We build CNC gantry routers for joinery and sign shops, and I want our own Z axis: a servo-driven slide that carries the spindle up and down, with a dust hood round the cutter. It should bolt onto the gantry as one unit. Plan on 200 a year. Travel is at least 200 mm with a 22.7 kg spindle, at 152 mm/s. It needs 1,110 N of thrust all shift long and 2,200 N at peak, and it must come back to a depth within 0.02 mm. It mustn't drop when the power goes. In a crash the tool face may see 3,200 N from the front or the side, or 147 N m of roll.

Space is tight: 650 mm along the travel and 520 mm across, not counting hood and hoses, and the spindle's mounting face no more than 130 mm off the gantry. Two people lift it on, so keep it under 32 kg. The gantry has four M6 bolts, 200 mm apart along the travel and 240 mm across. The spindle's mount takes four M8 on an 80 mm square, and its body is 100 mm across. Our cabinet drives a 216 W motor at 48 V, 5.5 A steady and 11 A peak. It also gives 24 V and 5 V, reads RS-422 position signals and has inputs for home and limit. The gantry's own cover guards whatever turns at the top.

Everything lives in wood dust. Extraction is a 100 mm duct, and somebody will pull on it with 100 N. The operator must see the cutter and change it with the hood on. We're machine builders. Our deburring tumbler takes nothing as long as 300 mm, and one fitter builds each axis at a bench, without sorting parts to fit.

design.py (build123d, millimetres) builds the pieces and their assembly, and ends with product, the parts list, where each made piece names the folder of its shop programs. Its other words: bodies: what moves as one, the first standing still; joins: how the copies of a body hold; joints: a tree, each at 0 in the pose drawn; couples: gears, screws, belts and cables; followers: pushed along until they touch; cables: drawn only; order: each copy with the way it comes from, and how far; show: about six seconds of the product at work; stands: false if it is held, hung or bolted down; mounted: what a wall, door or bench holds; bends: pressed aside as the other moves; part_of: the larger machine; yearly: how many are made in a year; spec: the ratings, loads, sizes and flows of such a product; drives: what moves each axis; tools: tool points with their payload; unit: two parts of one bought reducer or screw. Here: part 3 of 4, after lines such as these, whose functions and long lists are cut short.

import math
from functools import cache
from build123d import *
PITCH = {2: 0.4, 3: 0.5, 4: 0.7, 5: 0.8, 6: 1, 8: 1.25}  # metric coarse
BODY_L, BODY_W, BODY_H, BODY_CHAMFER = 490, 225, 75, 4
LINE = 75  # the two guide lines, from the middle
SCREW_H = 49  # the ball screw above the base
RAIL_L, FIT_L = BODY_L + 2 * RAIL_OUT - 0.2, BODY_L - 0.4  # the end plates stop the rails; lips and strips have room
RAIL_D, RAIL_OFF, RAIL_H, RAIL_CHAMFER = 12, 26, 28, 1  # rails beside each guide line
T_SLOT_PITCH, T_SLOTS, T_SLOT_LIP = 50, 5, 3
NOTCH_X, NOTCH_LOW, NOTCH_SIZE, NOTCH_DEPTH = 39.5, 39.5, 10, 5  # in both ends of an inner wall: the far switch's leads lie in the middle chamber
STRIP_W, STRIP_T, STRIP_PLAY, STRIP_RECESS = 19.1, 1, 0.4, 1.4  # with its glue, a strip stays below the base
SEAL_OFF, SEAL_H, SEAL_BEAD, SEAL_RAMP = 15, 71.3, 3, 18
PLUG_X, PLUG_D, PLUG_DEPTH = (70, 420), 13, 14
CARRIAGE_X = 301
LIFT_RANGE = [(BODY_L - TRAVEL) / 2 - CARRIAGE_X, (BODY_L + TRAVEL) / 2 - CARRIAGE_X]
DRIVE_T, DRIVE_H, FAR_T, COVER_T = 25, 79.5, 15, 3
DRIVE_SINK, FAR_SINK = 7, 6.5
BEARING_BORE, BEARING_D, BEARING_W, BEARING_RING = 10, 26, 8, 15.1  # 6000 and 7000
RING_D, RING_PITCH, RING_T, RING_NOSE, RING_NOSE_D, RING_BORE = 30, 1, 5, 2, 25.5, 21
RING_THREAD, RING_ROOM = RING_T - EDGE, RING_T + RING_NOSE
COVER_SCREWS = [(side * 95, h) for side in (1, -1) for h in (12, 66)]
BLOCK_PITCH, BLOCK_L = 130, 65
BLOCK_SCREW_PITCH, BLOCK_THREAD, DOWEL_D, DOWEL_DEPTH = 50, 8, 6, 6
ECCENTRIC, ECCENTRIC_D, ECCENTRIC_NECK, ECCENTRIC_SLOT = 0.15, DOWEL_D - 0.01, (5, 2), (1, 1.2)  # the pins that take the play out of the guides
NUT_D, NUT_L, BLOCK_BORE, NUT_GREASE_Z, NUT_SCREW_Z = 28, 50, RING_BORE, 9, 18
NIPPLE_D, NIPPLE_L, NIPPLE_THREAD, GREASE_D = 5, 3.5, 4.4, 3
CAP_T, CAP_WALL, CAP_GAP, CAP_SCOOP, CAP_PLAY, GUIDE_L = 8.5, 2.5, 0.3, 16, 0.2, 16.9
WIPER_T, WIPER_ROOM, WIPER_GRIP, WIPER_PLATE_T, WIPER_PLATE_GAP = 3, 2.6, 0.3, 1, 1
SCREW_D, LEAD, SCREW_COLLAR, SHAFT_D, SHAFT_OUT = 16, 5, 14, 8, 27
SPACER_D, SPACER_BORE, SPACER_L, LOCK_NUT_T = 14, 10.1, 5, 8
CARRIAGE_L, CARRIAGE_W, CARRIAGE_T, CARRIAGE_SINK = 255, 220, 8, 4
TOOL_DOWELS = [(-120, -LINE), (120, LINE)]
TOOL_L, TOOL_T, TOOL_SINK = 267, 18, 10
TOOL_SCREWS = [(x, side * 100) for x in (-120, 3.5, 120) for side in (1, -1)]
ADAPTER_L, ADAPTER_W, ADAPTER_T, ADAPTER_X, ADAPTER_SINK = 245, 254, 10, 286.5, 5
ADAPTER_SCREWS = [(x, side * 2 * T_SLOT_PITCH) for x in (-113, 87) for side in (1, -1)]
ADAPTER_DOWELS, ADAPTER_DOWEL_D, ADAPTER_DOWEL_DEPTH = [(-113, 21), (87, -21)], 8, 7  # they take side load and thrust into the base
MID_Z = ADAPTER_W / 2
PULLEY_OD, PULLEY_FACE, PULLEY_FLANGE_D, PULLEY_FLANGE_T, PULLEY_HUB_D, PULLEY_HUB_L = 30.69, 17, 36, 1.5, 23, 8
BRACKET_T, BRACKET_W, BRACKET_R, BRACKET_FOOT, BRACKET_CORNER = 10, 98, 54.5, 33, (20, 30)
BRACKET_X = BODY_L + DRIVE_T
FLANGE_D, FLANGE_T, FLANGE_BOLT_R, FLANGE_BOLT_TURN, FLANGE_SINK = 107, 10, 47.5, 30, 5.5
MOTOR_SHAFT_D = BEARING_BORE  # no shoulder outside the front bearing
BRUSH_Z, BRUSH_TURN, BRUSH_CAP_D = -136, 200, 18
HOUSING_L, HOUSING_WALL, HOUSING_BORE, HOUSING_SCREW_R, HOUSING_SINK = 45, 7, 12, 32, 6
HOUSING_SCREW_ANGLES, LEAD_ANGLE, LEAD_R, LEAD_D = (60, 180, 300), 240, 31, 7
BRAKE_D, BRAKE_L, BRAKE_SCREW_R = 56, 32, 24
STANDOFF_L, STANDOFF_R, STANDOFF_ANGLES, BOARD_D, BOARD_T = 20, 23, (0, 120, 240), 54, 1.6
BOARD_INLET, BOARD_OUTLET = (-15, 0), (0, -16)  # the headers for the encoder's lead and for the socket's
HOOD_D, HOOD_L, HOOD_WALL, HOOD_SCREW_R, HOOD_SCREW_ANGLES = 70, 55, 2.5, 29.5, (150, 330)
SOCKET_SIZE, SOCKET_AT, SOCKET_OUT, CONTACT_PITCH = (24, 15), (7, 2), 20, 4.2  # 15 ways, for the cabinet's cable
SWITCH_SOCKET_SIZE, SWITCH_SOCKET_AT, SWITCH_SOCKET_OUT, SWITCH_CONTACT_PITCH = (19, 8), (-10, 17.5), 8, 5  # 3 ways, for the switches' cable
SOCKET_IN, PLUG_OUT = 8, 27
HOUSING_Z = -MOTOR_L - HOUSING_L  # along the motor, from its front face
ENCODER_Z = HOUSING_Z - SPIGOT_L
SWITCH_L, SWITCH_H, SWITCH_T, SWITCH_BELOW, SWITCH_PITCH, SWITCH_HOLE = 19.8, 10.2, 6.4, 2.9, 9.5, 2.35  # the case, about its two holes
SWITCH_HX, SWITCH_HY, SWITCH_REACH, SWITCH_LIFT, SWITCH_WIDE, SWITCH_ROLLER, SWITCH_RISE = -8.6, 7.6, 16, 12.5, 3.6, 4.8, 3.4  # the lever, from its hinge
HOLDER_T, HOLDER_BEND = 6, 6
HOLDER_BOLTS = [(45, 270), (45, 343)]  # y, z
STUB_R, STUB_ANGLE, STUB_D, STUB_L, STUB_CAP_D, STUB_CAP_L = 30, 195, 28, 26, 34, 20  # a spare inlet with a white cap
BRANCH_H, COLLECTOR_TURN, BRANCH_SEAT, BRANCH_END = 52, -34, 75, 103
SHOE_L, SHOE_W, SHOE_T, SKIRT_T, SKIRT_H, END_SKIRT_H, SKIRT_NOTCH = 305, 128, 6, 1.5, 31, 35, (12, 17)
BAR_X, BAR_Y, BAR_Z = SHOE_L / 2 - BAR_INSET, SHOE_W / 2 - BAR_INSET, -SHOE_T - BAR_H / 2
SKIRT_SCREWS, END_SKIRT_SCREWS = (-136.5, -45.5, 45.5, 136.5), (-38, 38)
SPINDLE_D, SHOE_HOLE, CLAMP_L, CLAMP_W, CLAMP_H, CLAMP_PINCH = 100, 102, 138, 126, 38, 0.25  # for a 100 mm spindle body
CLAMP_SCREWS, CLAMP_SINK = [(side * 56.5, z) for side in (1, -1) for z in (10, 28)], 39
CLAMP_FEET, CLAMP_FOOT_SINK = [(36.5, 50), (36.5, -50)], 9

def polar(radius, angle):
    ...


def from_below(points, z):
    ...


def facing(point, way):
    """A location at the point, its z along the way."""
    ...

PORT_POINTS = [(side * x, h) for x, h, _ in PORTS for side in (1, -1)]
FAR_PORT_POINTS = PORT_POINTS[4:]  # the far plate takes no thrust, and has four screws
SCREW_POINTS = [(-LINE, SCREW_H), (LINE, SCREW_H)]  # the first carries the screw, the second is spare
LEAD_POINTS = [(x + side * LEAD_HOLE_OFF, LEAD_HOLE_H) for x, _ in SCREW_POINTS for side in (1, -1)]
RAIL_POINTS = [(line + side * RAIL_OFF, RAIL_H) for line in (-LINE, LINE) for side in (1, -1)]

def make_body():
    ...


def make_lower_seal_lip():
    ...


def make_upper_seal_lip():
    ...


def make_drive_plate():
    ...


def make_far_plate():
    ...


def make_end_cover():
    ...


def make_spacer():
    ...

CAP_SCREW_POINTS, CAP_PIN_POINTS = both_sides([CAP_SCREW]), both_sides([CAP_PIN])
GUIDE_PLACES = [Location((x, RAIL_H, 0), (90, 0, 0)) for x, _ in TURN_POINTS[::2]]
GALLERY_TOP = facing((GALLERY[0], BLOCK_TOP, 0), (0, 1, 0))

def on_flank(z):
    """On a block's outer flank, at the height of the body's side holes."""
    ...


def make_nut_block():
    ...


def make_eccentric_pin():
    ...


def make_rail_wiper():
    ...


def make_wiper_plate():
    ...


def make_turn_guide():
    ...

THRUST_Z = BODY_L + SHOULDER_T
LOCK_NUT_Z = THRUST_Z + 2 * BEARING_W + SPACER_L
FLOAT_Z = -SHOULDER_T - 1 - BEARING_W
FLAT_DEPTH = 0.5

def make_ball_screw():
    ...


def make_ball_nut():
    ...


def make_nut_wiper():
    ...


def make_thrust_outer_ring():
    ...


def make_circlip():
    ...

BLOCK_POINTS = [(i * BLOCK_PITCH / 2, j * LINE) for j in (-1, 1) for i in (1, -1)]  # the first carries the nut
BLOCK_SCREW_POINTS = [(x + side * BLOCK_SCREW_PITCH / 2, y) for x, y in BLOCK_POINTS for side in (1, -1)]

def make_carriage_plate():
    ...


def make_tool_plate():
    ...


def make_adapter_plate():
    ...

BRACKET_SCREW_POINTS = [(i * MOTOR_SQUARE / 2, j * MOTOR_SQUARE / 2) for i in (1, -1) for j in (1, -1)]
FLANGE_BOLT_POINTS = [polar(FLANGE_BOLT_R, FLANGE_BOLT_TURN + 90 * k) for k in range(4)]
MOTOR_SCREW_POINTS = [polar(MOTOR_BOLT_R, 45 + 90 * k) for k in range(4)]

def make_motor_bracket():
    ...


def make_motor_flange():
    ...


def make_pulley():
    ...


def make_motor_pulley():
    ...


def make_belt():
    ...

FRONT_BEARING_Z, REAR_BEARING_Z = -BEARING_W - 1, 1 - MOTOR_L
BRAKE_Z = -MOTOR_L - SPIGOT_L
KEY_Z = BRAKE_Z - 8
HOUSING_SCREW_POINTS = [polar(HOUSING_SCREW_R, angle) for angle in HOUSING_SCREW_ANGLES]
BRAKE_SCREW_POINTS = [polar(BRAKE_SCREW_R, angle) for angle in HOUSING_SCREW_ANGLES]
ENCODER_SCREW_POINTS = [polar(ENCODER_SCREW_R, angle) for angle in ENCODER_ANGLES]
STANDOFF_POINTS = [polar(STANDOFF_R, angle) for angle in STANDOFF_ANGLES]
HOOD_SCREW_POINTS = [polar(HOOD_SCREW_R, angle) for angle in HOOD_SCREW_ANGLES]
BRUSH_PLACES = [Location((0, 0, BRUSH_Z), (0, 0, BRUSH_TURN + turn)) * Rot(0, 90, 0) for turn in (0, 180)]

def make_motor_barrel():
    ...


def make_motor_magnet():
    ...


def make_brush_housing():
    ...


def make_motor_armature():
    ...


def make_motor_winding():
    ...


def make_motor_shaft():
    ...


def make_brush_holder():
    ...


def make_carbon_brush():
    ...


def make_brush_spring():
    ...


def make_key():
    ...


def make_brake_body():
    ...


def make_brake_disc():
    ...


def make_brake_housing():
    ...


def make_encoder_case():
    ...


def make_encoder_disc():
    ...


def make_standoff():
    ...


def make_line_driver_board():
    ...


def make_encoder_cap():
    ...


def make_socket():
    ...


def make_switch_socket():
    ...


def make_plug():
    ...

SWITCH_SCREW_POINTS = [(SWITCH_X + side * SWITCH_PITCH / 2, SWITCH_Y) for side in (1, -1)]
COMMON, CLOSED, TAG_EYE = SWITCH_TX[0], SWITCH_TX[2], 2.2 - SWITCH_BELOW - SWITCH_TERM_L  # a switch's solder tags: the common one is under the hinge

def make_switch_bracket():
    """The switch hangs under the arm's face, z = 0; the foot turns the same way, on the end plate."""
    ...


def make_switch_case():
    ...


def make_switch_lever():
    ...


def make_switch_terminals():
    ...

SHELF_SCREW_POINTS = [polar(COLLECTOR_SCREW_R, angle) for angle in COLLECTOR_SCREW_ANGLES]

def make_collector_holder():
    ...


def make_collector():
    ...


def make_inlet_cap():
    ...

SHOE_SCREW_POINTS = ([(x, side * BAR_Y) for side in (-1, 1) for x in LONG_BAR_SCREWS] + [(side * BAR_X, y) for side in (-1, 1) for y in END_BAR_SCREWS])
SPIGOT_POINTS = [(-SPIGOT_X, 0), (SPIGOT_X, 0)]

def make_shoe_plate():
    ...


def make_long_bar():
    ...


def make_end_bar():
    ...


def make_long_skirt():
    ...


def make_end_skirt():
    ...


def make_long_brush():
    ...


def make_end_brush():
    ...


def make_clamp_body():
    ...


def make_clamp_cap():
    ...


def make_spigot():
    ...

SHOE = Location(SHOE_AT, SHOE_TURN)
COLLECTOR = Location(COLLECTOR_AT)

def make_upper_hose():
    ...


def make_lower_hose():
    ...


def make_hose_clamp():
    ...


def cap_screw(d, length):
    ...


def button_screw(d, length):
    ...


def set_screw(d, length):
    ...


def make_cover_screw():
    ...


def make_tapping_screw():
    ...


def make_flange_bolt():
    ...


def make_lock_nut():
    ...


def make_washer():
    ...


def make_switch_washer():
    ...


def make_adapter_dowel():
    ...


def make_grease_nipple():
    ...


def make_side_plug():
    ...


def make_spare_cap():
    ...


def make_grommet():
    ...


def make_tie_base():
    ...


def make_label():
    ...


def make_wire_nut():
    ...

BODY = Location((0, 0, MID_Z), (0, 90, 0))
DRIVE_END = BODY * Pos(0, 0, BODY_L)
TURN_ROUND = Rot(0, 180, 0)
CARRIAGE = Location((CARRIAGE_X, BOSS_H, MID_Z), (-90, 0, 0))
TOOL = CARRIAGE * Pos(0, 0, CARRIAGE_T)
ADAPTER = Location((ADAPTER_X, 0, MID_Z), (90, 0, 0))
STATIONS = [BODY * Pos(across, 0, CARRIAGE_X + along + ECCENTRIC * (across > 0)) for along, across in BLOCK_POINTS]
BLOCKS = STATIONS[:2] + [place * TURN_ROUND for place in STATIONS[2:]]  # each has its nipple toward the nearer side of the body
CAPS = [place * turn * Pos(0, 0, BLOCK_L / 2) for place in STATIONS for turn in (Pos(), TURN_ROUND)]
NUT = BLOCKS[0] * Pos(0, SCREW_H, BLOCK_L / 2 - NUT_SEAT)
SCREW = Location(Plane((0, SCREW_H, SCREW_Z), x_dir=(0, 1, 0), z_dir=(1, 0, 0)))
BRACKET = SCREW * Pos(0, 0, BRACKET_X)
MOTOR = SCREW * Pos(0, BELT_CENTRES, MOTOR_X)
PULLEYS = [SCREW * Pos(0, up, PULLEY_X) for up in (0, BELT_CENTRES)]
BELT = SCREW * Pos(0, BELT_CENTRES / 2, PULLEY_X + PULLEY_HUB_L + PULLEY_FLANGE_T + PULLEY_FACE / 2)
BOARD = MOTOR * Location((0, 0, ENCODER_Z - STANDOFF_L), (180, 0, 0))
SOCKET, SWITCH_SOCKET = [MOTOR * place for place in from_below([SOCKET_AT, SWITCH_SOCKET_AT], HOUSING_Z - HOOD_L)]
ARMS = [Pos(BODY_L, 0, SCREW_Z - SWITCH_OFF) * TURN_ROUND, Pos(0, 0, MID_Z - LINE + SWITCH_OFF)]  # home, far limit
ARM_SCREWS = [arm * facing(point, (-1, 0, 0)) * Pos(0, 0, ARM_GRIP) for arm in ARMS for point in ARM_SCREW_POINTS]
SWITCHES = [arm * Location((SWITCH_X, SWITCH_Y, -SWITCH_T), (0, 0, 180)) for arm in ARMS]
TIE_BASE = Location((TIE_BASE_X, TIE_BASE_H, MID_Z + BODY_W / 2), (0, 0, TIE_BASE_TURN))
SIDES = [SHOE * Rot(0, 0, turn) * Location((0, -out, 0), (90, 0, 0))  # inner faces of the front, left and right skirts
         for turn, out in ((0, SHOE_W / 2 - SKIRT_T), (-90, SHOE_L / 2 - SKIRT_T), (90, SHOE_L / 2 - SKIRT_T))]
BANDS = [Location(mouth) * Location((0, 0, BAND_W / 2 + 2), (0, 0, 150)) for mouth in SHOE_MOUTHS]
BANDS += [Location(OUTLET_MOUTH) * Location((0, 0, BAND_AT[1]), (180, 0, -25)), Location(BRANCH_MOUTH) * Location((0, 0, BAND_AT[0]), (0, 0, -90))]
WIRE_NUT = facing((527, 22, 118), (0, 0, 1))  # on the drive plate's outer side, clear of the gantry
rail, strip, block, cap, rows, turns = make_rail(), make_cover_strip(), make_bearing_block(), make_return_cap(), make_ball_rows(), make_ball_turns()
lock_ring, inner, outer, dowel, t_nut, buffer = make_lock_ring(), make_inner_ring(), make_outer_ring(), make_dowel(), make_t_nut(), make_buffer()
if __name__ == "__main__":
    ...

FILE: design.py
    wiper, washer, standoff, side_plug, bolt, tapping = make_nut_wiper(), make_washer(), make_standoff(), make_side_plug(), make_flange_bolt(), make_tapping_screw()
    magnet, holder, carbon, spring = make_motor_magnet(), make_brush_holder(), make_carbon_brush(), make_brush_spring()
    arm, switch_case, switch_lever, switch_tags = make_switch_bracket(), make_switch_case(), make_switch_lever(), make_switch_terminals()
    lower_lip, upper_lip = make_lower_seal_lip(), make_upper_seal_lip()
    long_bar, end_bar, end_skirt, end_brush, spigot, band = make_long_bar(), make_end_bar(), make_end_skirt(), make_end_brush(), make_spigot(), make_hose_clamp()
    guide, grommet, cover_screw, thrust_outer, adapter_dowel = make_turn_guide(), make_grommet(), make_cover_screw(), make_thrust_outer_ring(), make_adapter_dowel()
    felt, wiper_plate, nipple, eccentric, switch_washer = make_rail_wiper(), make_wiper_plate(), make_grease_nipple(), make_eccentric_pin(), make_switch_washer()
    assembly = Compound(children=[
        BODY * make_body(),  # Body-1
        *[BODY * Pos(x, h, (BODY_L - RAIL_L) / 2) * rail for x, h in RAIL_POINTS],  # Rail
        *[BODY * Pos(line + SEAL_OFF, SEAL_H) * lower_lip for line in (-LINE, LINE)],  # Lower seal lip
        *[BODY * Pos(line - SEAL_OFF, SEAL_H) * upper_lip for line in (-LINE, LINE)],  # Upper seal lip
        *[Location((BODY_L / 2, STRIP_RECESS, MID_Z + line), (90, 0, 0)) * strip for line in (LINE, -LINE)],  # Cover strip
        *[facing((x, SCREW_H, MID_Z + side * BODY_W / 2), (0, 0, side)) * side_plug for side in (1, -1) for x in PLUG_X],  # Side plug
        TIE_BASE * make_tie_base(),  # Tie base-1
        TIE_BASE * Pos(0, 0, 1.5) * button_screw(3, 6),  # Tie base screw-1
        Pos(459, 28, MID_Z + BODY_W / 2) * make_label(),  # Label-1
        DRIVE_END * make_drive_plate(),  # Drive plate-1
        *[DRIVE_END * Pos(x, h, DRIVE_T - DRIVE_SINK) * cap_screw(6, 30) for x, h in PORT_POINTS],  # Drive plate screw
        DRIVE_END * Pos(*SCREW_POINTS[1], DRIVE_T) * make_spare_cap(),  # Spare cap-1
        *[DRIVE_END * Pos(*LEAD_POINTS[k], DRIVE_T) * grommet for k in (2, 3, 0)],  # Grommet
        BODY * make_far_plate(),  # Far plate-1

        *[BODY * place * cap_screw(6, 20) for place in from_below(FAR_PORT_POINTS, FAR_SINK - FAR_T)],  # Far plate screw
        BODY * Pos(0, 0, -FAR_T - COVER_T) * make_end_cover(),  # End cover-1
        *[BODY * place * cover_screw for place in from_below(COVER_SCREWS, -FAR_T - COVER_T)],  # Cover screw
        *[place * arm for place in ARMS],  # Switch bracket
        *[place * switch_washer for place in ARM_SCREWS],  # Switch washer
        *[place * Pos(0, 0, 0.5) * cap_screw(3, 16) for place in ARM_SCREWS],  # Switch bracket screw
        *[place * switch_case for place in SWITCHES],  # Switch
        *[place * switch_lever for place in SWITCHES],  # Switch lever
        *[place * switch_tags for place in SWITCHES],  # Switch terminals
        *[place * hole * cap_screw(2, 10) for place in ARMS for hole in from_below(SWITCH_SCREW_POINTS, -SWITCH_T)],  # Switch screw
        BLOCKS[0] * make_nut_block(),  # Nut block-1
        *[place * block for place in BLOCKS[1:]],  # Bearing block
        *[place * on_flank(0) * nipple for place in BLOCKS],  # Grease nipple
        BLOCKS[0] * on_flank(NUT_GREASE_Z) * nipple,  # Grease nipple-5
        *[place * GALLERY_TOP * set_screw(4, 5) for place in BLOCKS],  # Gallery plug
        *[place * rows for place in STATIONS],  # Ball rows
        *[place * turns for place in CAPS],  # Ball turns
        *[place * side * guide for place in CAPS for side in GUIDE_PLACES],  # Turn guide
        *[place * cap for place in CAPS],  # Return cap
        *[place * Pos(0, 0, CAP_T + (WIPER_ROOM - WIPER_T) / 2) * felt for place in CAPS],  # Rail wiper
        *[place * Pos(0, 0, CAP_T + WIPER_ROOM) * wiper_plate for place in CAPS],  # Wiper plate
        *[place * Pos(x, h, CAP_T + WIPER_ROOM + WIPER_PLATE_T) * cap_screw(3, 16) for place in CAPS for x, h in CAP_SCREW_POINTS],  # Return cap screw
        SCREW * make_ball_screw(),  # Ball screw-1
        NUT * make_ball_nut(),  # Ball nut-1
        *[NUT * Pos(0, 0, z) * wiper for z in (0, NUT_L - 2)],  # Nut wiper
        BLOCKS[0] * facing((-NUT_D / 2 + 1.5 - 10, SCREW_H, NUT_SCREW_Z), (-1, 0, 0)) * set_screw(4, 10),  # Nut set screw-1
        *[place * lock_ring for place in (BLOCKS[0] * Pos(0, SCREW_H, BLOCK_L / 2), BRACKET)],  # Lock ring
        *[place * Pos(0, SCREW_H) * buffer for place in (CAPS[0], CAPS[3])],  # Buffer
        *[SCREW * Pos(0, 0, THRUST_Z + k * BEARING_W) * inner for k in range(2)],  # Thrust inner ring
        *[SCREW * Pos(0, 0, THRUST_Z + k * BEARING_W) * thrust_outer for k in range(2)],  # Thrust outer ring
        SCREW * Pos(0, 0, LOCK_NUT_Z - SPACER_L) * make_spacer(),  # Spacer-1
        SCREW * Pos(0, 0, LOCK_NUT_Z) * make_lock_nut(),  # Lock nut-1
        SCREW * Pos(0, 0, FLOAT_Z) * inner,  # Far inner ring-1
        SCREW * Pos(0, 0, FLOAT_Z) * outer,  # Far outer ring-1
        SCREW * Pos(0, 0, FLOAT_Z - 1) * make_circlip(),  # Circlip-1
        CARRIAGE * make_carriage_plate(),  # Carriage plate-1
        *[CARRIAGE * Pos(x, y, -DOWEL_DEPTH) * dowel for x, y in BLOCK_POINTS[:2]],  # Dowel
        *[CARRIAGE * Pos(x, y, 1) * dowel for x, y in TOOL_DOWELS],  # Dowel
        *[CARRIAGE * Pos(x, y) * eccentric for x, y in BLOCK_POINTS[2:]],  # Eccentric pin
        *[CARRIAGE * Pos(x + ECCENTRIC * (y > 0), y, CARRIAGE_T - CARRIAGE_SINK) * button_screw(6, 10) for x, y in BLOCK_SCREW_POINTS],  # Block screw
        TOOL * make_tool_plate(),  # Tool plate-1
        *[TOOL * Pos(x, y, TOOL_T - TOOL_SINK) * cap_screw(6, 16) for x, y in TOOL_SCREWS],  # Tool plate screw
        ADAPTER * make_adapter_plate(),  # Adapter plate-1
        *[ADAPTER * place * adapter_dowel for place in from_below(ADAPTER_DOWELS, ADAPTER_DOWEL_DEPTH)],  # Adapter dowel
        *[ADAPTER * Pos(x, y, -T_SLOT_LIP) * t_nut for x, y in ADAPTER_SCREWS],  # T-nut
        *[ADAPTER * Pos(x, y, ADAPTER_T - ADAPTER_SINK) * button_screw(6, 14) for x, y in ADAPTER_SCREWS],  # Adapter screw
        BRACKET * make_motor_bracket(),  # Motor bracket-1
        *[BRACKET * Pos(x, y, BRACKET_T) * cap_screw(5, 20) for x, y in BRACKET_SCREW_POINTS],  # Bracket screw
        MOTOR * make_motor_flange(),  # Motor flange-1
        *[MOTOR * Pos(x, y, FLANGE_T - FLANGE_SINK) * cap_screw(5, 12) for x, y in MOTOR_SCREW_POINTS],  # Motor screw
        *[MOTOR * Pos(x, y, FLANGE_T + BRACKET_T) * washer for x, y in FLANGE_BOLT_POINTS],  # Washer
        *[MOTOR * Pos(x, y, FLANGE_T + BRACKET_T + 1) * cap_screw(5, 25) for x, y in FLANGE_BOLT_POINTS],  # Flange screw
        PULLEYS[0] * make_pulley(),  # Pulley-1
        PULLEYS[1] * make_motor_pulley(),  # Motor pulley-1
        *[place * facing((x, y, PULLEY_HUB_L / 2), (x, y, 0)) * set_screw(4, 6) for place, d in zip(PULLEYS, (SHAFT_D, MOTOR_SHAFT_D)) for x, y in ((d / 2 - FLAT_DEPTH + 6, 0), (0, d / 2 + 6))],  # Pulley set screw
        BELT * make_belt(),  # Belt-1
        MOTOR * make_motor_barrel(),  # Motor barrel-1
        *[MOTOR * Rot(0, 0, BRUSH_TURN - 65 + turn) * magnet for turn in (0, 180)],  # Motor magnet
        MOTOR * make_brush_housing(),  # Brush housing-1
        *[MOTOR * place * holder for place in BRUSH_PLACES],  # Brush holder
        *[MOTOR * place * carbon for place in BRUSH_PLACES],  # Carbon brush
        *[MOTOR * place * spring for place in BRUSH_PLACES],  # Brush spring
        MOTOR * make_motor_shaft(),  # Motor shaft-1
        MOTOR * make_motor_armature(),  # Motor armature-1
        MOTOR * make_motor_winding(),  # Motor winding-1
        *[MOTOR * Pos(0, 0, z) * inner for z in (FRONT_BEARING_Z, REAR_BEARING_Z)],  # Motor inner ring
        *[MOTOR * Pos(0, 0, z) * outer for z in (FRONT_BEARING_Z, REAR_BEARING_Z)],  # Motor outer ring
        MOTOR * Location((SHAFT_D / 2 - 1.2, 0, KEY_Z), (0, 90, 0)) * make_key(),  # Key-1
        MOTOR * make_brake_body(),  # Brake-1
        MOTOR * make_brake_disc(),  # Brake disc-1
        *[MOTOR * place * cap_screw(3, 40) for place in from_below(BRAKE_SCREW_POINTS, BRAKE_Z - BRAKE_L)],  # Brake screw
        MOTOR * make_brake_housing(),  # Brake housing-1
        *[MOTOR * place * cap_screw(4, 50) for place in from_below(HOUSING_SCREW_POINTS, ENCODER_Z + HOUSING_SINK)],  # Housing screw
        MOTOR * make_encoder_case(),  # Encoder-1
        MOTOR * make_encoder_disc(),  # Encoder disc-1
        *[MOTOR * place * cap_screw(3, 8) for place in from_below(ENCODER_SCREW_POINTS, ENCODER_Z - 2.5)],  # Encoder screw
        *[MOTOR * place * standoff for place in from_below(STANDOFF_POINTS, ENCODER_Z)],  # Standoff
        BOARD * make_line_driver_board(),  # Line driver board-1
        *[BOARD * Pos(x, y, BOARD_T) * button_screw(3, 6) for x, y in STANDOFF_POINTS],  # Board screw
        MOTOR * make_encoder_cap(),  # Encoder cap-1
        *[MOTOR * place * cap_screw(3, 60) for place in from_below(HOOD_SCREW_POINTS, HOUSING_Z - HOOD_L)],  # Encoder cap screw
        SOCKET * make_socket(),  # Socket-1
        SWITCH_SOCKET * make_switch_socket(),  # Switch socket-1
        SWITCH_SOCKET * make_plug(),  # Plug-1
        WIRE_NUT * make_wire_nut(),  # Wire nut-1
        COLLECTOR * make_collector_holder(),  # Collector holder-1
        *[facing((BRACKET_X - HOLDER_T, y, z), (-1, 0, 0)) * bolt for y, z in HOLDER_BOLTS],  # Holder bolt
        COLLECTOR * Rot(0, 0, COLLECTOR_TURN) * make_collector(),  # Collector-1
        COLLECTOR * Pos(*polar(STUB_R, STUB_ANGLE), -STUB_L) * make_inlet_cap(),  # Inlet cap-1
        *[COLLECTOR * place * tapping for place in from_below(SHELF_SCREW_POINTS, -HOLDER_T)],  # Collector screw
        SHOE * make_shoe_plate(),  # Shoe plate-1
        *[SHOE * Pos(0, side * BAR_Y, BAR_Z) * long_bar for side in (-1, 1)],  # Long bar
        *[SHOE * Location((side * BAR_X, 0, BAR_Z), (0, 0, 90)) * end_bar for side in (-1, 1)],  # End bar
        *[SHOE * Pos(x, y) * cap_screw(4, 16) for x, y in SHOE_SCREW_POINTS],  # Bar screw
        SIDES[0] * make_long_brush(),  # Long brush-1
        *[side * end_brush for side in SIDES[1:]],  # End brush
        SIDES[0] * make_long_skirt(),  # Long skirt-1
        *[place * end_skirt for place in (SIDES[1] * Pos(0, 0, SKIRT_T) * TURN_ROUND, SIDES[2])],  # End skirt
        *[side * Pos(x, BAR_Z, SKIRT_T) * button_screw(4, 10) for side, row in zip(SIDES, (SKIRT_SCREWS, END_SKIRT_SCREWS, END_SKIRT_SCREWS)) for x in row],  # Skirt screw
        SHOE * make_clamp_body(),  # Clamp body-1
        *[SHOE * Pos(x, y, CLAMP_H - CLAMP_FOOT_SINK) * cap_screw(5, 35) for x, y in CLAMP_FEET],  # Clamp foot screw
        SHOE * Rot(0, 0, 180) * make_clamp_cap(),  # Clamp cap-1
        *[SHOE * facing((CLAMP_SINK - CLAMP_L / 2, y, z), (-1, 0, 0)) * cap_screw(5, 40) for y, z in CLAMP_SCREWS],  # Clamp screw
        *[SHOE * Pos(x, y) * spigot for x, y in SPIGOT_POINTS],  # Spigot
        Pos() * make_upper_hose(),  # Upper hose-1
        Pos() * make_lower_hose(),  # Lower hose-1
        *[place * band for place in BANDS[:3]],  # Hose clamp
        BANDS[3] * band,  # Branch clamp-1
    ])


# ---------------------------------------------------------------- product
def copies(name, *numbers):
    """One number: that many copies; two: from the one to the other."""
    first, last = numbers if len(numbers) == 2 else (1, numbers[0])
    return [f"{name}-{k}" for k in range(first, last + 1)]


def spot(place, x=0, y=0, z=0):
    return [round(v, 3) for v in (place * Pos(x, y, z)).position]


def way(place, x, y, z):
    return [round(v, 5) for v in (place * Pos(x, y, z)).position - place.position]


def made(folder, material, finish, **more):
    return {"folder": folder, "material": material, "finish": finish, **more}


def bought(name, material, finish, grams, **more):
    return {"bought": name, "material": material, "finish": finish, "grams": grams, **more}


def standard(name, finish="black steel"):
    return {"bought": name, "finish": finish}


def thread(male, d, start, end, pitch=None):
    return {"male": male, "d": d, "pitch": pitch or PITCH[d], "from": list(start), "to": list(end)}


def put(names, come_from, travel):
    return {"put": [names] if isinstance(names, str) else names, "from": list(come_from), "travel": travel}


def cable(d, finish, points, place=Pos()):
    """Points along a cable's way; where no direction is given, it runs as its neighbours lie."""
    spots = [Vector(p[:3]) for p in points]
    ways = [Vector(p[3]) if len(p) > 3 else (spots[min(k + 1, len(spots) - 1)] - spots[max(k - 1, 0)]) for k, p in enumerate(points)]
    return {"d": d, "finish": finish, "through": [["frame", spot(place, *p), way(place, *w.normalized())] for p, w in zip(spots, ways)]}


AHEAD, BACK, FRONT, REAR, UP, DOWN = (1, 0, 0), (-1, 0, 0), (0, -1, 0), (0, 1, 0), (0, 0, 1), (0, 0, -1)
SHOE_UP, SHOE_DOWN = way(SHOE, *UP), way(SHOE, *DOWN)
ALUMINIUM, BLACK_ANODISED = "aluminium 6061-T6", "#1a1a1e anodised aluminium"
SERVO = "brushed DC servo motor 78 x 154, 48 V 216 W, 1.05 N m, 5.5 A, 2000 rpm, ferrite Y30 magnets"
SCREW_SET = "ball screw and preloaded round nut 16 x 5, thread 484 long, ends machined"
# The two thrust bearings stand back to back; clamped ring to ring, they take the preload that is ground into them
THRUST_BEARING = "sealed angular contact ball bearing 7000 B 2RS, 10 x 26 x 8, contact angle 40 degrees, greased for life, matched pair DB, light preload"
BRAKE = "spring-applied brake 1 N m, 24 V 9 W, bore 8, 56 x 32, with friction flange"
ENCODER = "optical kit encoder, 500 lines, 5 V, bore 8"
SWITCH = "subminiature microswitch with lever, roller, 20 x 10, 5 A, solder"
SWITCH_CONNECTOR = "nylon panel connector with plug, 3 ways, 5 pitch, keyed"
SOCKET_BACK = HOUSING_Z - HOOD_L + SOCKET_IN
NUT_BLOCK_THREADS = [thread(False, RING_D, (0, SCREW_H, BLOCK_L / 2), (0, SCREW_H, BLOCK_L / 2 - RING_THREAD), RING_PITCH)]
BLOCK_NAMES = ["Nut block-1"] + copies("Bearing block", 3)
CORES = (("red plastic", -1), ("black plastic", 0), ("orange plastic", 1))  # home, common, far limit


def pulley_entry(shaft):
    return bought(f"timing pulley HTD 5M, 20 teeth, 15 mm belt, bore {shaft}", "aluminium 6061", "aluminium", 42,
                  threads=[thread(False, 4, (x * shaft / 2, y * shaft / 2, PULLEY_HUB_L / 2), (x * PULLEY_HUB_D / 2, y * PULLEY_HUB_D / 2, PULLEY_HUB_L / 2))
                           for x, y in ((1, 0), (0, 1))])


def contact(column, row):
    """A way of the cabinet's socket, counted from the middle one."""
    return SOCKET_AT[0] + column * CONTACT_PITCH, SOCKET_AT[1] + row * CONTACT_PITCH


def switch_link(k):
    """Inside the cap, from a way of the switches' socket to one of the cabinet's."""
    a, b = (SWITCH_SOCKET_AT[0] + k * SWITCH_CONTACT_PITCH, SWITCH_SOCKET_AT[1]), contact(k - 1, 1)
    return [(*a, SOCKET_BACK - 2, UP), (*a, SOCKET_BACK + 1, UP), ((a[0] + b[0]) / 2, (a[1] + b[1]) / 2, SOCKET_BACK + 8), (*b, SOCKET_BACK + 1, DOWN), (*b, SOCKET_BACK - 2, DOWN)]


def motor_lead(start, radius, angle, end):
    """Back through the brake housing and past the board, to a pin of the socket."""
    x, y = polar(radius, angle)
    return [*start, (x, y, HOUSING_Z + HOUSING_WALL + 1, DOWN), (x, y, ENCODER_Z - STANDOFF_L - 3, DOWN),
            ((x + end[0]) / 2, (y + end[1]) / 2, SOCKET_BACK + 11), (*end, SOCKET_BACK + 1, DOWN), (*end, SOCKET_BACK - 2, DOWN)]


def pin(switch, x):
    return spot(SWITCHES[switch], x, TAG_EYE, SWITCH_T / 2)


def through_chamber(above):
    """From the far end to the drive end: through a notch, along the middle chamber, and out through the other notch."""
    turn = [(NOTCH_DEPTH / 2, -4), (NOTCH_DEPTH / 2, 2), (NOTCH_DEPTH, 8), (3 * NOTCH_DEPTH, 11), (6 * NOTCH_DEPTH, 11)]  # from the end, and past the wall
    return [(x, NOTCH_LOW + above, MID_Z - NOTCH_X + past) for x, past in turn + [(BODY_L - x, past) for x, past in reversed(turn)]]


def into_wire_nut(x):
    return [(*spot(Pos(x, 0, 0) * WIRE_NUT), way(WIRE_NUT, *UP)), (*spot(WIRE_NUT, z=12), way(WIRE_NUT, *UP))]


def block_steps(k):
    """Each cap is greased and filled as it lies, cups up, and the block is lowered onto its pins. The rows are pushed in at the open tracks, ball by ball,
    and two short dummy rails keep them there until the block slides onto its own rails"""
    def end(n, outward, inward):
        return [{"group": f"cap {n}", "steps": [{"put": [f"Return cap-{n}"]}, put(f"Ball turns-{n}", inward, 15), put(copies("Turn guide", 2 * n - 1, 2 * n), inward, 15)]},
                put(f"@cap {n}", outward, 20), put(f"Rail wiper-{n}", outward, 15), put(f"Wiper plate-{n}", outward, 15), put(copies("Return cap screw", 2 * n - 1, 2 * n), outward, 25)]

    nipples = [f"Grease nipple-{k}"] + ["Grease nipple-5"] * (k == 1)
    dowel = [put(f"Dowel-{k}", REAR, 15)] * (k < 3)  # pressed into the bare block, which stands on its foot
    return {"group": f"block {k}", "steps": [{"put": [BLOCK_NAMES[k - 1]]}, *dowel, put(f"Gallery plug-{k}", REAR, 20), put(nipples, UP if k < 3 else DOWN, 10),
                                             *end(2 * k, BACK, AHEAD), put(f"Ball rows-{k}", AHEAD, 80), *end(2 * k - 1, AHEAD, BACK)]}


def switch_steps(k, side):
    return {"group": f"switch {k}", "steps": [{"put": [f"Switch bracket-{k}"]}, put([f"Switch-{k}", f"Switch lever-{k}", f"Switch terminals-{k}"], side, 15),
                                              put(copies("Switch screw", 2 * k - 1, 2 * k), side, 15)]}


MOTOR_FIXED = (["Motor barrel-1", "Brush housing-1"] + copies("Motor magnet", 2) + copies("Brush holder", 2) + copies("Carbon brush", 2)
               + copies("Brush spring", 2) + copies("Motor outer ring", 2))
MOTOR_TURNING = ["Motor shaft-1", "Motor armature-1", "Motor winding-1"] + copies("Motor inner ring", 2)
NUT_SET = ["Ball nut-1"] + copies("Nut wiper", 2)

product = {
    "name": "Ball screw Z slide with folded servo drive and dust shoe",
    "yearly": 200,
    "part_of": "CNC gantry router",
    "stands": False,
    "mounted": ["Adapter plate-1"],
    "pieces": {
        "Body": made("body", "aluminium 6063-T6", "aluminium", set=True),
        "Rail": made("rail", "hardened shaft steel", "bright steel"),
        "Cover strip": made("cover_strip", "ABS", "black plastic"),
        "Drive plate": made("drive_plate", ALUMINIUM, "aluminium",
                            threads=[thread(False, RING_D, (x, h, DRIVE_T), (x, h, DRIVE_T - RING_THREAD), RING_PITCH) for x, h in SCREW_POINTS]),
        "Far plate": made("far_plate", ALUMINIUM, BLACK_ANODISED),
        "End cover": made("end_cover", "ABS", "black plastic"),
        "Lock ring": made("lock_ring", "free-cutting steel 11SMnPb30", "blackened steel", threads=[thread(True, RING_D, (0, 0, 0), (0, 0, -RING_T), RING_PITCH)]),
        "Spacer": made("spacer", "free-cutting steel 11SMnPb30", "blackened steel"),
        "Bearing block": made("bearing_block", "case-hardening steel 16MnCr5", "grey steel"),
        "Nut block": made("nut_block", "case-hardening steel 16MnCr5", "grey steel", threads=NUT_BLOCK_THREADS),
        "Eccentric pin": made("eccentric_pin", "free-cutting steel 11SMnPb30", "blackened steel"),
        "Rail wiper": made("rail_wiper", "felt", "grey felt"),
        "Wiper plate": made("wiper_plate", "stainless steel 304", "stainless steel"),
        "Return cap": made("return_cap", "acetal (POM)", "black plastic"),
        "Turn guide": made("turn_guide", "acetal (POM)", "white plastic"),
        "Carriage plate": made("carriage_plate", ALUMINIUM, BLACK_ANODISED),
        "Tool plate": made("tool_plate", ALUMINIUM, BLACK_ANODISED),
        "Adapter plate": made("adapter_plate", ALUMINIUM, "#281b30 anodised aluminium"),
        "Motor bracket": made("motor_bracket", ALUMINIUM, BLACK_ANODISED),
        "Motor flange": made("motor_flange", ALUMINIUM, "aluminium"),
        "Brake housing": made("brake_housing", ALUMINIUM, "aluminium"),
        "Encoder cap": made("encoder_cap", "PC-ABS", "black plastic"),
        "Line driver board": made("line_driver_board", "FR4", "green"),
        "Switch bracket": made("switch_bracket", "steel DC01", "zinc steel"),
        "Collector holder": made("collector_holder", "mild steel S235", "blackened steel"),
        "Collector": made("collector", "ABS", "black plastic"),
        "Shoe plate": made("shoe_plate", "aluminium 5052-H32", "aluminium"),
        "Long bar": made("long_bar", ALUMINIUM, "aluminium"),
        "End bar": made("end_bar", ALUMINIUM, "aluminium"),
        "Long skirt": made("long_skirt", "steel DC01", "#c6bea8 paint"),
        "End skirt": made("end_skirt", "steel DC01", "#c6bea8 paint"),
        "Clamp body": made("clamp_body", ALUMINIUM, "aluminium"),
        "Clamp cap": made("clamp_cap", ALUMINIUM, "aluminium"),
        "Spigot": made("spigot", "PVC", "white plastic"),
        "Ball screw": bought(SCREW_SET, "bearing steel", "bright steel", 740,
                             threads=[thread(True, BEARING_BORE, (0, 0, LOCK_NUT_Z - 2), (0, 0, LOCK_NUT_Z + LOCK_NUT_T + 1), 1)]),
        "Ball nut": bought(SCREW_SET, "bearing steel", "grey steel", 155),
        "Nut wiper": bought(SCREW_SET, "PA6", "red plastic", 0.3),
        "Lower seal lip": bought("sealing lip profile on a 3 mm bead, 490 long", "TPU", "black plastic", 13, flexible=True),
        "Upper seal lip": bought("sealing lip profile on a 3 mm bead, 490 long, turned end for end", "TPU", "black plastic", 13, flexible=True),
        "Ball rows": bought("128 bearing balls 4 mm, grade 10", "bearing steel", "bright steel", 33.5),
        "Ball turns": bought("12 bearing balls 4 mm, grade 10", "bearing steel", "bright steel", 3.1),
        "Grease nipple": bought("flush funnel grease nipple M5 with ball valve", "steel", "zinc steel", 0.4, threads=[thread(True, NIPPLE_D, (0, 0, 0), (0, 0, -NIPPLE_L))]),
        "Thrust inner ring": bought(THRUST_BEARING, "bearing steel", "bright steel", 6),
        "Thrust outer ring": bought(THRUST_BEARING, "bearing steel", "bright steel", 14),
        "Far inner ring": standard("BEARING 6000", "bright steel"),
        "Far outer ring": standard("BEARING 6000", "bright steel"),
        "Circlip": bought("shaft circlip DIN 471 10 x 1, groove 9.6 x 1.1", "spring steel", "blackened spring steel", 0.43),
        "Lock nut": bought("bearing lock nut M10 x 1 with brass-tipped locking screw, 17 across flats, 8 high", "steel C45", "blackened steel", 10,
                           threads=[thread(False, BEARING_BORE, (0, 0, 0), (0, 0, LOCK_NUT_T), 1)]),
        "Pulley": pulley_entry(SHAFT_D),
        "Motor pulley": pulley_entry(MOTOR_SHAFT_D),
        "Belt": bought("timing belt round-tooth 5 mm, 15 wide, endless, 510 long, 102 teeth", "rubber", "black rubber", 26, flexible=True),
        "Motor barrel": bought(SERVO, "steel", "black paint", 1420, threads=[thread(False, 5, (x, y, 0), (x, y, -10)) for x, y in MOTOR_SCREW_POINTS]),
        "Motor magnet": bought(SERVO, "ferrite", "dark grey", 175),
        "Brush housing": bought(SERVO, "aluminium", "aluminium", 190,
                                threads=[thread(False, d, (x, y, BRAKE_Z), (x, y, BRAKE_Z + 12)) for d, row in ((4, HOUSING_SCREW_POINTS), (3, BRAKE_SCREW_POINTS)) for x, y in row]),
        "Brush holder": bought(SERVO, "bakelite", "black plastic", 8),
        "Carbon brush": bought(SERVO, "carbon graphite", "black", 2),
        "Brush spring": bought(SERVO, "spring steel", "steel", 0.3),
        "Motor shaft": bought(SERVO, "steel", "bright steel", 182),
        "Motor armature": bought(SERVO, "electrical steel", "grey steel", 620),
        "Motor winding": bought(SERVO, "copper", "copper", 470),
        "Motor inner ring": bought(SERVO, "bearing steel", "bright steel", 6),
        "Motor outer ring": bought(SERVO, "bearing steel", "bright steel", 13),
        "Key": bought("parallel key DIN6885 A 2 x 2 x 8, steel C45", "steel C45", "bright steel", 0.24),
        "Brake": bought(BRAKE, "mild steel S235", "zinc steel", 355),
        "Brake disc": bought(BRAKE, "steel hub, aluminium disc with linings", "black", 25),
        "Encoder": bought(ENCODER, "PBT", "black plastic", 14),
        "Encoder disc": bought(ENCODER, "PC", "black plastic", 1.5),
        "Standoff": bought("brass hexagon pillar M3 x 20 with a 6 mm stud", "brass", "brass", 4.45,
                           threads=[thread(True, 3, (0, 0, -0.75), (0, 0, -6)), thread(False, 3, (0, 0, STANDOFF_L), (0, 0, STANDOFF_L - 6))]),
        "Socket": bought("nylon panel socket, 15 ways, 4.2 pitch, keyed, 13 A contacts", "PA6", "white plastic", 6),
        "Switch socket": bought(SWITCH_CONNECTOR, "PA6", "white plastic", 2),
        "Plug": bought(SWITCH_CONNECTOR, "PA6", "white plastic", 4),
        "Switch": bought(SWITCH, "PBT", "black plastic", 1.3),
        "Switch lever": bought(SWITCH, "stainless steel 301", "stainless steel", 0.25),
        "Switch terminals": bought(SWITCH, "brass", "silver-plated", 0.28),
        "Wire nut": bought("twist-on wire connector, yellow", "PP", "yellow plastic", 2),
        "Buffer": bought("polyurethane buffer sleeve for a 16 mm screw, 28 x 35, 50 Shore D, 1000 N/mm", "TPU", "black rubber", 16),
        "Inlet cap": bought("push-on end cap for a 28 mm pipe", "TPE", "white plastic", 8),
        "Side plug": bought("push-in plug for a 13 mm hole", "TPE", "black plastic", 0.5),
        "Spare cap": bought("push-in plug for a 30 mm hole", "TPE", "black plastic", 1.5),
        "Grommet": bought("push-in cable grommet for a 10 mm hole", "rubber", "black rubber", 1),
        "Tie base": bought("cable tie base 28 x 28", "PA6", "white plastic", 2),
        "Label": bought("self-adhesive type label 58 x 35", "PET", "light grey plastic", 0.5),
        "Upper hose": bought("ribbed extraction hose, 51 mm bore, cut to length", "TPU", "#3d3631 plastic", 290, flexible=True),
        "Lower hose": bought("ribbed extraction hose, 51 mm bore, second cut", "TPU", "#3d3631 plastic", 300, flexible=True),
        "Hose clamp": bought("worm-drive hose clamp 50 to 70, 12 wide", "stainless steel", "stainless steel", 26),
        "Branch clamp": bought("worm-drive hose clamp 50 to 70, 12 wide, black oxide", "stainless steel", "blackened steel", 26),
        "Long brush": bought("strip brush in holder, 301 x 70, nylon bristles", "PA6", "black plastic", 85),
        "End brush": bought("strip brush in holder, 108 x 70, nylon bristles", "PA6", "black plastic", 30),
        "T-nut": bought("T-slot nut for profile, slot 8, M6, drop-in with ball, steel", "mild steel", "zinc steel", 13.8, threads=[thread(False, 6, (0, 0, 1.2), (0, 0, -6.4))]),
        "Holder bolt": bought("hex flange bolt M6 x 16, class 8.8, zinc plated, DIN 6921", "steel, class 8.8", "zinc steel", 8.2, threads=[thread(True, 6, (0, 0, -2), (0, 0, -16))]),
        "Dowel": standard("ISO2338 6x12", "bright steel"),
        "Adapter dowel": standard("ISO2338 8x14", "bright steel"),
        "Switch washer": standard("ISO7089 M3", "zinc steel"),
        "Gallery plug": standard("ISO4026 M4x5"),
        "Washer": standard("ISO7089 M5", "zinc steel"),
        "Tie base screw": standard("ISO7380 M3x6"),
        "Drive plate screw": standard("ISO4762 M6x30", "zinc steel"),
        "Far plate screw": standard("ISO4762 M6x20", "zinc steel"),
        "Cover screw": standard("ISO10642 M3x8"),
        "Switch bracket screw": standard("ISO4762 M3x16"),
        "Switch screw": standard("ISO4762 M2x10"),
        "Return cap screw": standard("ISO4762 M3x16"),
        "Nut set screw": standard("ISO4026 M4x10"),
        "Block screw": standard("ISO7380 M6x10"),
        "Tool plate screw": standard("ISO4762 M6x16"),
        "Adapter screw": standard("ISO7380 M6x14"),
        "Bracket screw": standard("ISO4762 M5x20"),
        "Motor screw": standard("ISO4762 M5x12"),
        "Flange screw": standard("ISO4762 M5x25"),
        "Pulley set screw": standard("ISO4026 M4x6"),
        "Brake screw": standard("ISO4762 M3x40"),
        "Housing screw": standard("ISO4762 M4x50"),
        "Encoder screw": standard("ISO4762 M3x8"),
        "Board screw": standard("ISO7380 M3x6", "zinc steel"),
        "Encoder cap screw": standard("ISO4762 M3x60"),
        "Collector screw": standard("TAPPING 3.5x16", "zinc steel"),
        "Bar screw": standard("ISO4762 M4x16"),
        "Skirt screw": standard("ISO7380 M4x10", "zinc steel"),
        "Clamp foot screw": standard("ISO4762 M5x35"),
        "Clamp screw": standard("ISO4762 M5x40"),
    },
    "bodies": {
        "frame": ["Body-1"],
        "carriage": (BLOCK_NAMES + copies("Ball rows", 4) + copies("Ball turns", 8) + copies("Turn guide", 16) + copies("Return cap", 8) + copies("Return cap screw", 16)
                     + NUT_SET + ["Nut set screw-1", "Lock ring-1", "Carriage plate-1", "Tool plate-1"] + copies("Dowel", 4) + copies("Block screw", 8)
                     + copies("Tool plate screw", 6) + copies("Rail wiper", 8) + copies("Wiper plate", 8) + copies("Grease nipple", 5) + copies("Gallery plug", 4)
                     + copies("Eccentric pin", 2) + copies("Buffer", 2)),
        "screw": ["Ball screw-1", "Spacer-1", "Lock nut-1", "Far inner ring-1", "Circlip-1", "Pulley-1"] + copies("Thrust inner ring", 2) + copies("Pulley set screw", 2),
        "rotor": MOTOR_TURNING + ["Key-1", "Brake disc-1", "Encoder disc-1", "Motor pulley-1"] + copies("Pulley set screw", 3, 4),
        "home lever": ["Switch lever-1"],
        "limit lever": ["Switch lever-2"],
    },

    "joins": [
        # Every screw, set screw and lock ring in metal goes in with medium thread locker; it is no join of its own here
        # The screws of the end cover and the encoder cap are the exception: they have a dry nylon patch, which doesn't craze ABS
        *[["Body-1", rail, "crimp"] for rail in copies("Rail", 4)],
        *[[strip, "Body-1", "glue"] for strip in copies("Cover strip", 2)],  # an elastic bond: acrylic foam tape, 0.25 mm thick and not drawn
        *[[plug, "Body-1", "press"] for plug in copies("Side plug", 4)],
        ["Label-1", "Body-1", "glue"],
        ["Spare cap-1", "Drive plate-1", "press"],
        *[[grommet, "Drive plate-1", "press"] for grommet in copies("Grommet", 3)],
        *[[dowel, block, "press"] for dowel, block in zip(copies("Dowel", 2), BLOCK_NAMES)],
        *[[dowel, "Adapter plate-1", "press"] for dowel in copies("Adapter dowel", 2)],
        ["Buffer-1", "Lock ring-1", "press"], ["Buffer-2", "Bearing block-1", "press"],
        *[[dowel, "Carriage plate-1", "press"] for dowel in copies("Dowel", 3, 4)],
        ["Circlip-1", "Ball screw-1", "snap"],
        ["Encoder disc-1", "Motor shaft-1", "press"],
        ["Socket-1", "Encoder cap-1", "snap"], ["Switch socket-1", "Encoder cap-1", "snap"],
        ["Inlet cap-1", "Collector-1", "press"],
        *[[spigot, "Shoe plate-1", "glue"] for spigot in copies("Spigot", 2)],
        ["Upper hose-1", "Spigot-1", "clamp"], ["Hose clamp-1", "Upper hose-1", "clamp"], ["Upper hose-1", "Collector-1", "clamp"], ["Branch clamp-1", "Upper hose-1", "clamp"],
        ["Lower hose-1", "Spigot-2", "clamp"], ["Hose clamp-2", "Lower hose-1", "clamp"],
        ["Lower hose-1", "Collector-1", "clamp"], ["Hose clamp-3", "Lower hose-1", "clamp"],
    ],
    "joints": [
        {"name": "lift", "type": "slide", "on": "frame", "moves": "carriage", "at": [CARRIAGE_X, RAIL_H, MID_Z], "axis": AHEAD, "range": LIFT_RANGE},
        {"name": "screw", "type": "hinge", "on": "frame", "moves": "screw", "at": spot(SCREW, z=THRUST_Z + BEARING_W), "axis": AHEAD},
        {"name": "rotor", "type": "hinge", "on": "frame", "moves": "rotor", "at": spot(MOTOR), "axis": AHEAD},
        *[{"name": name, "type": "hinge", "on": "frame", "moves": name, "at": spot(place, SWITCH_HX, SWITCH_HY, SWITCH_T / 2), "axis": way(place, *DOWN), "range": [0, 10.5]}
          for name, place in zip(("home lever", "limit lever"), SWITCHES)],
    ],
    "couples": [
        {"follows": "screw", "drive": "lift", "ratio": -360 / LEAD, "between": ["Ball screw-1", "Ball nut-1"], "unit": True},
        {"follows": "rotor", "drive": "screw", "between": ["Motor pulley-1", "Pulley-1"], "belt": "Belt-1"},
    ],
    "followers": [
        {"joint": "home lever", "between": ["Switch lever-1", "Return cap-1"], "toward": -1},
        {"joint": "limit lever", "between": ["Switch lever-2", "Return cap-8"], "toward": -1},
    ],
    "bends": [[f"{side} seal lip-{line}", block] for side in ("Lower", "Upper") for line in (1, 2) for block in BLOCK_NAMES[2 * line - 2:2 * line]],
    # 1.05 N m through a 1:1 belt (0.94) and a 5 mm lead (0.9) gives 1110 N; 1824 rpm gives 152 mm/s
    "drives": [{"joint": "lift", "by": ["Motor barrel-1", "Motor armature-1"], "rated": 1110, "peak": 2200, "speed": 152, "brake": True}],
    "tools": [{"on": "Tool plate-1", "at": spot(TOOL, -55, 0, TOOL_T), "payload_kg": 22.7}],
    # Supplies, all fused in the router's cabinet and brought to the 15-way socket by the router's cable, which is left out; its stop button opens the first two together, and the brake falls in:
    #   48 V, 5.5 A (11 A peak), from the PWM amplifier: the motor, by two leads of 1 mm2 from the socket to the brush holders
    #   24 V, 0.38 A, from the brake output: the brake, by its own two leads
    #   5 V, 0.15 A: the line driver board and the encoder, by a six-core lead from the socket and a five-core lead to the encoder
    #   24 V, 10 mA, the home and limit inputs: both switches, normally closed, by three links from the socket to the 3-way socket,
    #     its plug and the grey three-core cable; the commons meet in the wire nut
    #   earth: from the socket to a standoff on the brake housing, for the motor's frame and the encoder's screen; no part carries more than 48 V
    "cables": [
        cable(4.5, "grey plastic", [(219, 38, 415, DOWN), (223, 36, 387), (232, 28, 348), (245, 20, 323), (272, 14, 299), (312, 11, 284), (362, 9, 274), (408, 4, 264),
                                    (436, -4, 246), (452, -5, 215), (468, -5, 175), (491, -5, 115), (517, -5, 89), (536, 0, 60), (537, 5, 37), (529, 12, 30), (519, 15, 34, BACK), (492, 15, 34, BACK)]),
        *[cable(1.2, finish, [*[(*spot(SWITCH_SOCKET, k * SWITCH_CONTACT_PITCH, 0, z), BACK) for z in (PLUG_OUT - 8, PLUG_OUT)], (219, 38 + k, 415, DOWN)]) for finish, k in CORES],
        *[cable(1.2, finish, switch_link(k), MOTOR) for finish, k in CORES],
        cable(1.3, "red plastic", [(492, 15, 35, BACK), (489, 15.5, 35, BACK), (483, 20.5, 44), (482, 21.5, 54), (484, 17, 65), (491, 14.2, 69.2, AHEAD), (519, 14.2, 69.2, AHEAD),
                                   (526, 14, 60), (532, 12, 49), (537, 7, 58), (530, 7, 110), (529, 8, 165), (527, 12, 180), (519, 14.2, 184.6, BACK), (490, 14.2, 184.6, BACK),
                                   (483, 22, 185, REAR), (483, 34, 184.6, REAR), (482, 46, 182), (481, 58, 179), (473, 65.5, 176.5, BACK), (*pin(0, CLOSED), BACK)]),
        cable(1.3, "orange plastic", [(492, 14, 33, BACK), (488, 15, 33, BACK), (481.5, 22, 42), (483, 28, 54), (486, 42, 72), *through_chamber(5)[::-1],
                                      (7, 47, 76.5), (9.5, 58, 75), (17, 65.5, 77.5, AHEAD), (*pin(1, CLOSED), AHEAD)]),
        cable(1.3, "black plastic", [(*pin(0, COMMON), AHEAD), (455, 69, 178), (468, 69.3, 179, AHEAD), (479, 60, 181), (480.5, 46, 183), (481, 34, 184.6, FRONT), (481, 23, 184.6, FRONT),
                                     (490, 15.8, 183.4, AHEAD), (519, 15.8, 183.4, AHEAD), (529, 14, 171), (533, 11, 147), (534, 9, 122), (529, 15, 108), *into_wire_nut(0)]),
        *[cable(1.3, "black plastic", [*start, (491, y, z, AHEAD), (519, y, z, AHEAD), (526 + k, 18 + k, 84), (527 + 1.5 * k, 23, 103), *into_wire_nut(1.5 * k)])
          for k, y, z, start in ((-1, 14.6, 71.1, [(*pin(1, COMMON), BACK), (35, 69, 76), (22, 69.3, 75, BACK), (11, 60, 73), (8.5, 48, 72), (4.5, 43, 77),
                                                   *through_chamber(3), (486.5, 41, 74), (484.5, 32, 69, FRONT), (484.5, 21, 69, FRONT)]),
                                 (1, 16.1, 69.8, [(492, 16, 34, BACK), (490, 16.5, 34.5, BACK), (485, 21.5, 44), (484, 22.5, 54), (485.5, 18.5, 64)]))],
        cable(2, "red plastic", motor_lead([(*polar(29, 214), BRUSH_Z + 3), (*polar(LEAD_R, 238), -145, DOWN)], LEAD_R, 238, contact(-2, -1)), MOTOR),
        cable(2, "black plastic", motor_lead([(*polar(29, 6), BRUSH_Z + 3), *[(*polar(30, angle), BRUSH_Z + 3) for angle in (330, 300, 270)], (*polar(LEAD_R, 242), -145, DOWN)],
                                             LEAD_R, 242, contact(-1, -1)), MOTOR),
        cable(1.3, "blue plastic", motor_lead([(*polar(BRAKE_D / 2, 230), BRAKE_Z - 16), (*polar(33, 234), BRAKE_Z - 25)], 33, LEAD_ANGLE, contact(0, -1)), MOTOR),
        cable(1.3, "blue plastic", motor_lead([(*polar(BRAKE_D / 2, 250), BRAKE_Z - 16), (*polar(31, 247), BRAKE_Z - 25)], 29, LEAD_ANGLE, contact(1, -1)), MOTOR),
        cable(2, "grey plastic", [(-21, 0, ENCODER_Z - 9, BACK), (-29.5, 0, ENCODER_Z - 18, DOWN), (-29.5, 0, ENCODER_Z - 30, DOWN), (-22, 0, ENCODER_Z - 37, AHEAD),
                                  (*spot(MOTOR.inverse() * BOARD, *BOARD_INLET, 9), UP), (*spot(MOTOR.inverse() * BOARD, *BOARD_INLET, BOARD_T), UP)], MOTOR),
        cable(2.5, "grey plastic", [*[(*spot(MOTOR.inverse() * BOARD, *BOARD_OUTLET, z), DOWN) for z in (BOARD_T, 7)], (7, 11, SOCKET_BACK + 11),
                                    (*contact(1, 0), SOCKET_BACK + 1, DOWN), (*contact(1, 0), SOCKET_BACK - 2, DOWN)], MOTOR),
        cable(1.6, "green plastic", [(STANDOFF_R, 0, ENCODER_Z - STANDOFF_L - BOARD_T - 1.7, DOWN), (19, -1, SOCKET_BACK + 11), (*contact(2, -1), SOCKET_BACK + 1, DOWN),
                                     (*contact(2, -1), SOCKET_BACK - 2, DOWN)], MOTOR),
    ],
    "order": [
        {"put": ["Body-1"]},
        put(copies("Rail", 4), AHEAD, BODY_L + 20),
        put(copies("Cover strip", 2), FRONT, 10),
        put(copies("T-nut", 4), AHEAD, 340),
        *[block_steps(k) for k in range(1, 5)],
        {"group": "ball screw", "steps": [
            {"put": ["Ball screw-1"] + NUT_SET},
            put("@block 1", BACK, 440), put("Lock ring-1", AHEAD, 160), put("Nut set screw-1", UP, 20), put("Buffer-1", AHEAD, 160),
            put("@block 2", BACK, 310), put("Buffer-2", BACK, 230)]},
        put("@ball screw", AHEAD, 520),
        put("@block 4", AHEAD, 310), put("@block 3", AHEAD, 180),
        put(copies("Lower seal lip", 2), AHEAD, BODY_L + 10), put(copies("Upper seal lip", 2), AHEAD, BODY_L + 10),
        # The far switch's leads are laid in the middle chamber, and each switch is soldered, before its end plate goes on; the slack is pushed back into the chamber.
        switch_steps(1, UP), switch_steps(2, DOWN),
        {"group": "drive end", "steps": [
            {"put": ["Drive plate-1"]},
            put(["Thrust inner ring-1", "Thrust outer ring-1"], AHEAD, 30), put(["Thrust inner ring-2", "Thrust outer ring-2"], AHEAD, 30), put("Lock ring-2", AHEAD, 15),
            put("@switch 1", BACK, 15), put(copies("Switch washer", 2), AHEAD, 20), put(copies("Switch bracket screw", 2), AHEAD, 35)]},
        put("@drive end", AHEAD, 100), put(copies("Drive plate screw", 8), AHEAD, 40),
        put("Spacer-1", AHEAD, 40), put("Lock nut-1", AHEAD, 40), put(["Spare cap-1"] + copies("Grommet", 3), AHEAD, 15),
        {"group": "far end", "steps": [
            {"put": ["Far plate-1"]}, put("@switch 2", AHEAD, 15), put(copies("Switch washer", 3, 4), BACK, 10), put(copies("Switch bracket screw", 3, 4), BACK, 25)]},
        put("@far end", BACK, 60), put(copies("Far plate screw", 4), BACK, 30),
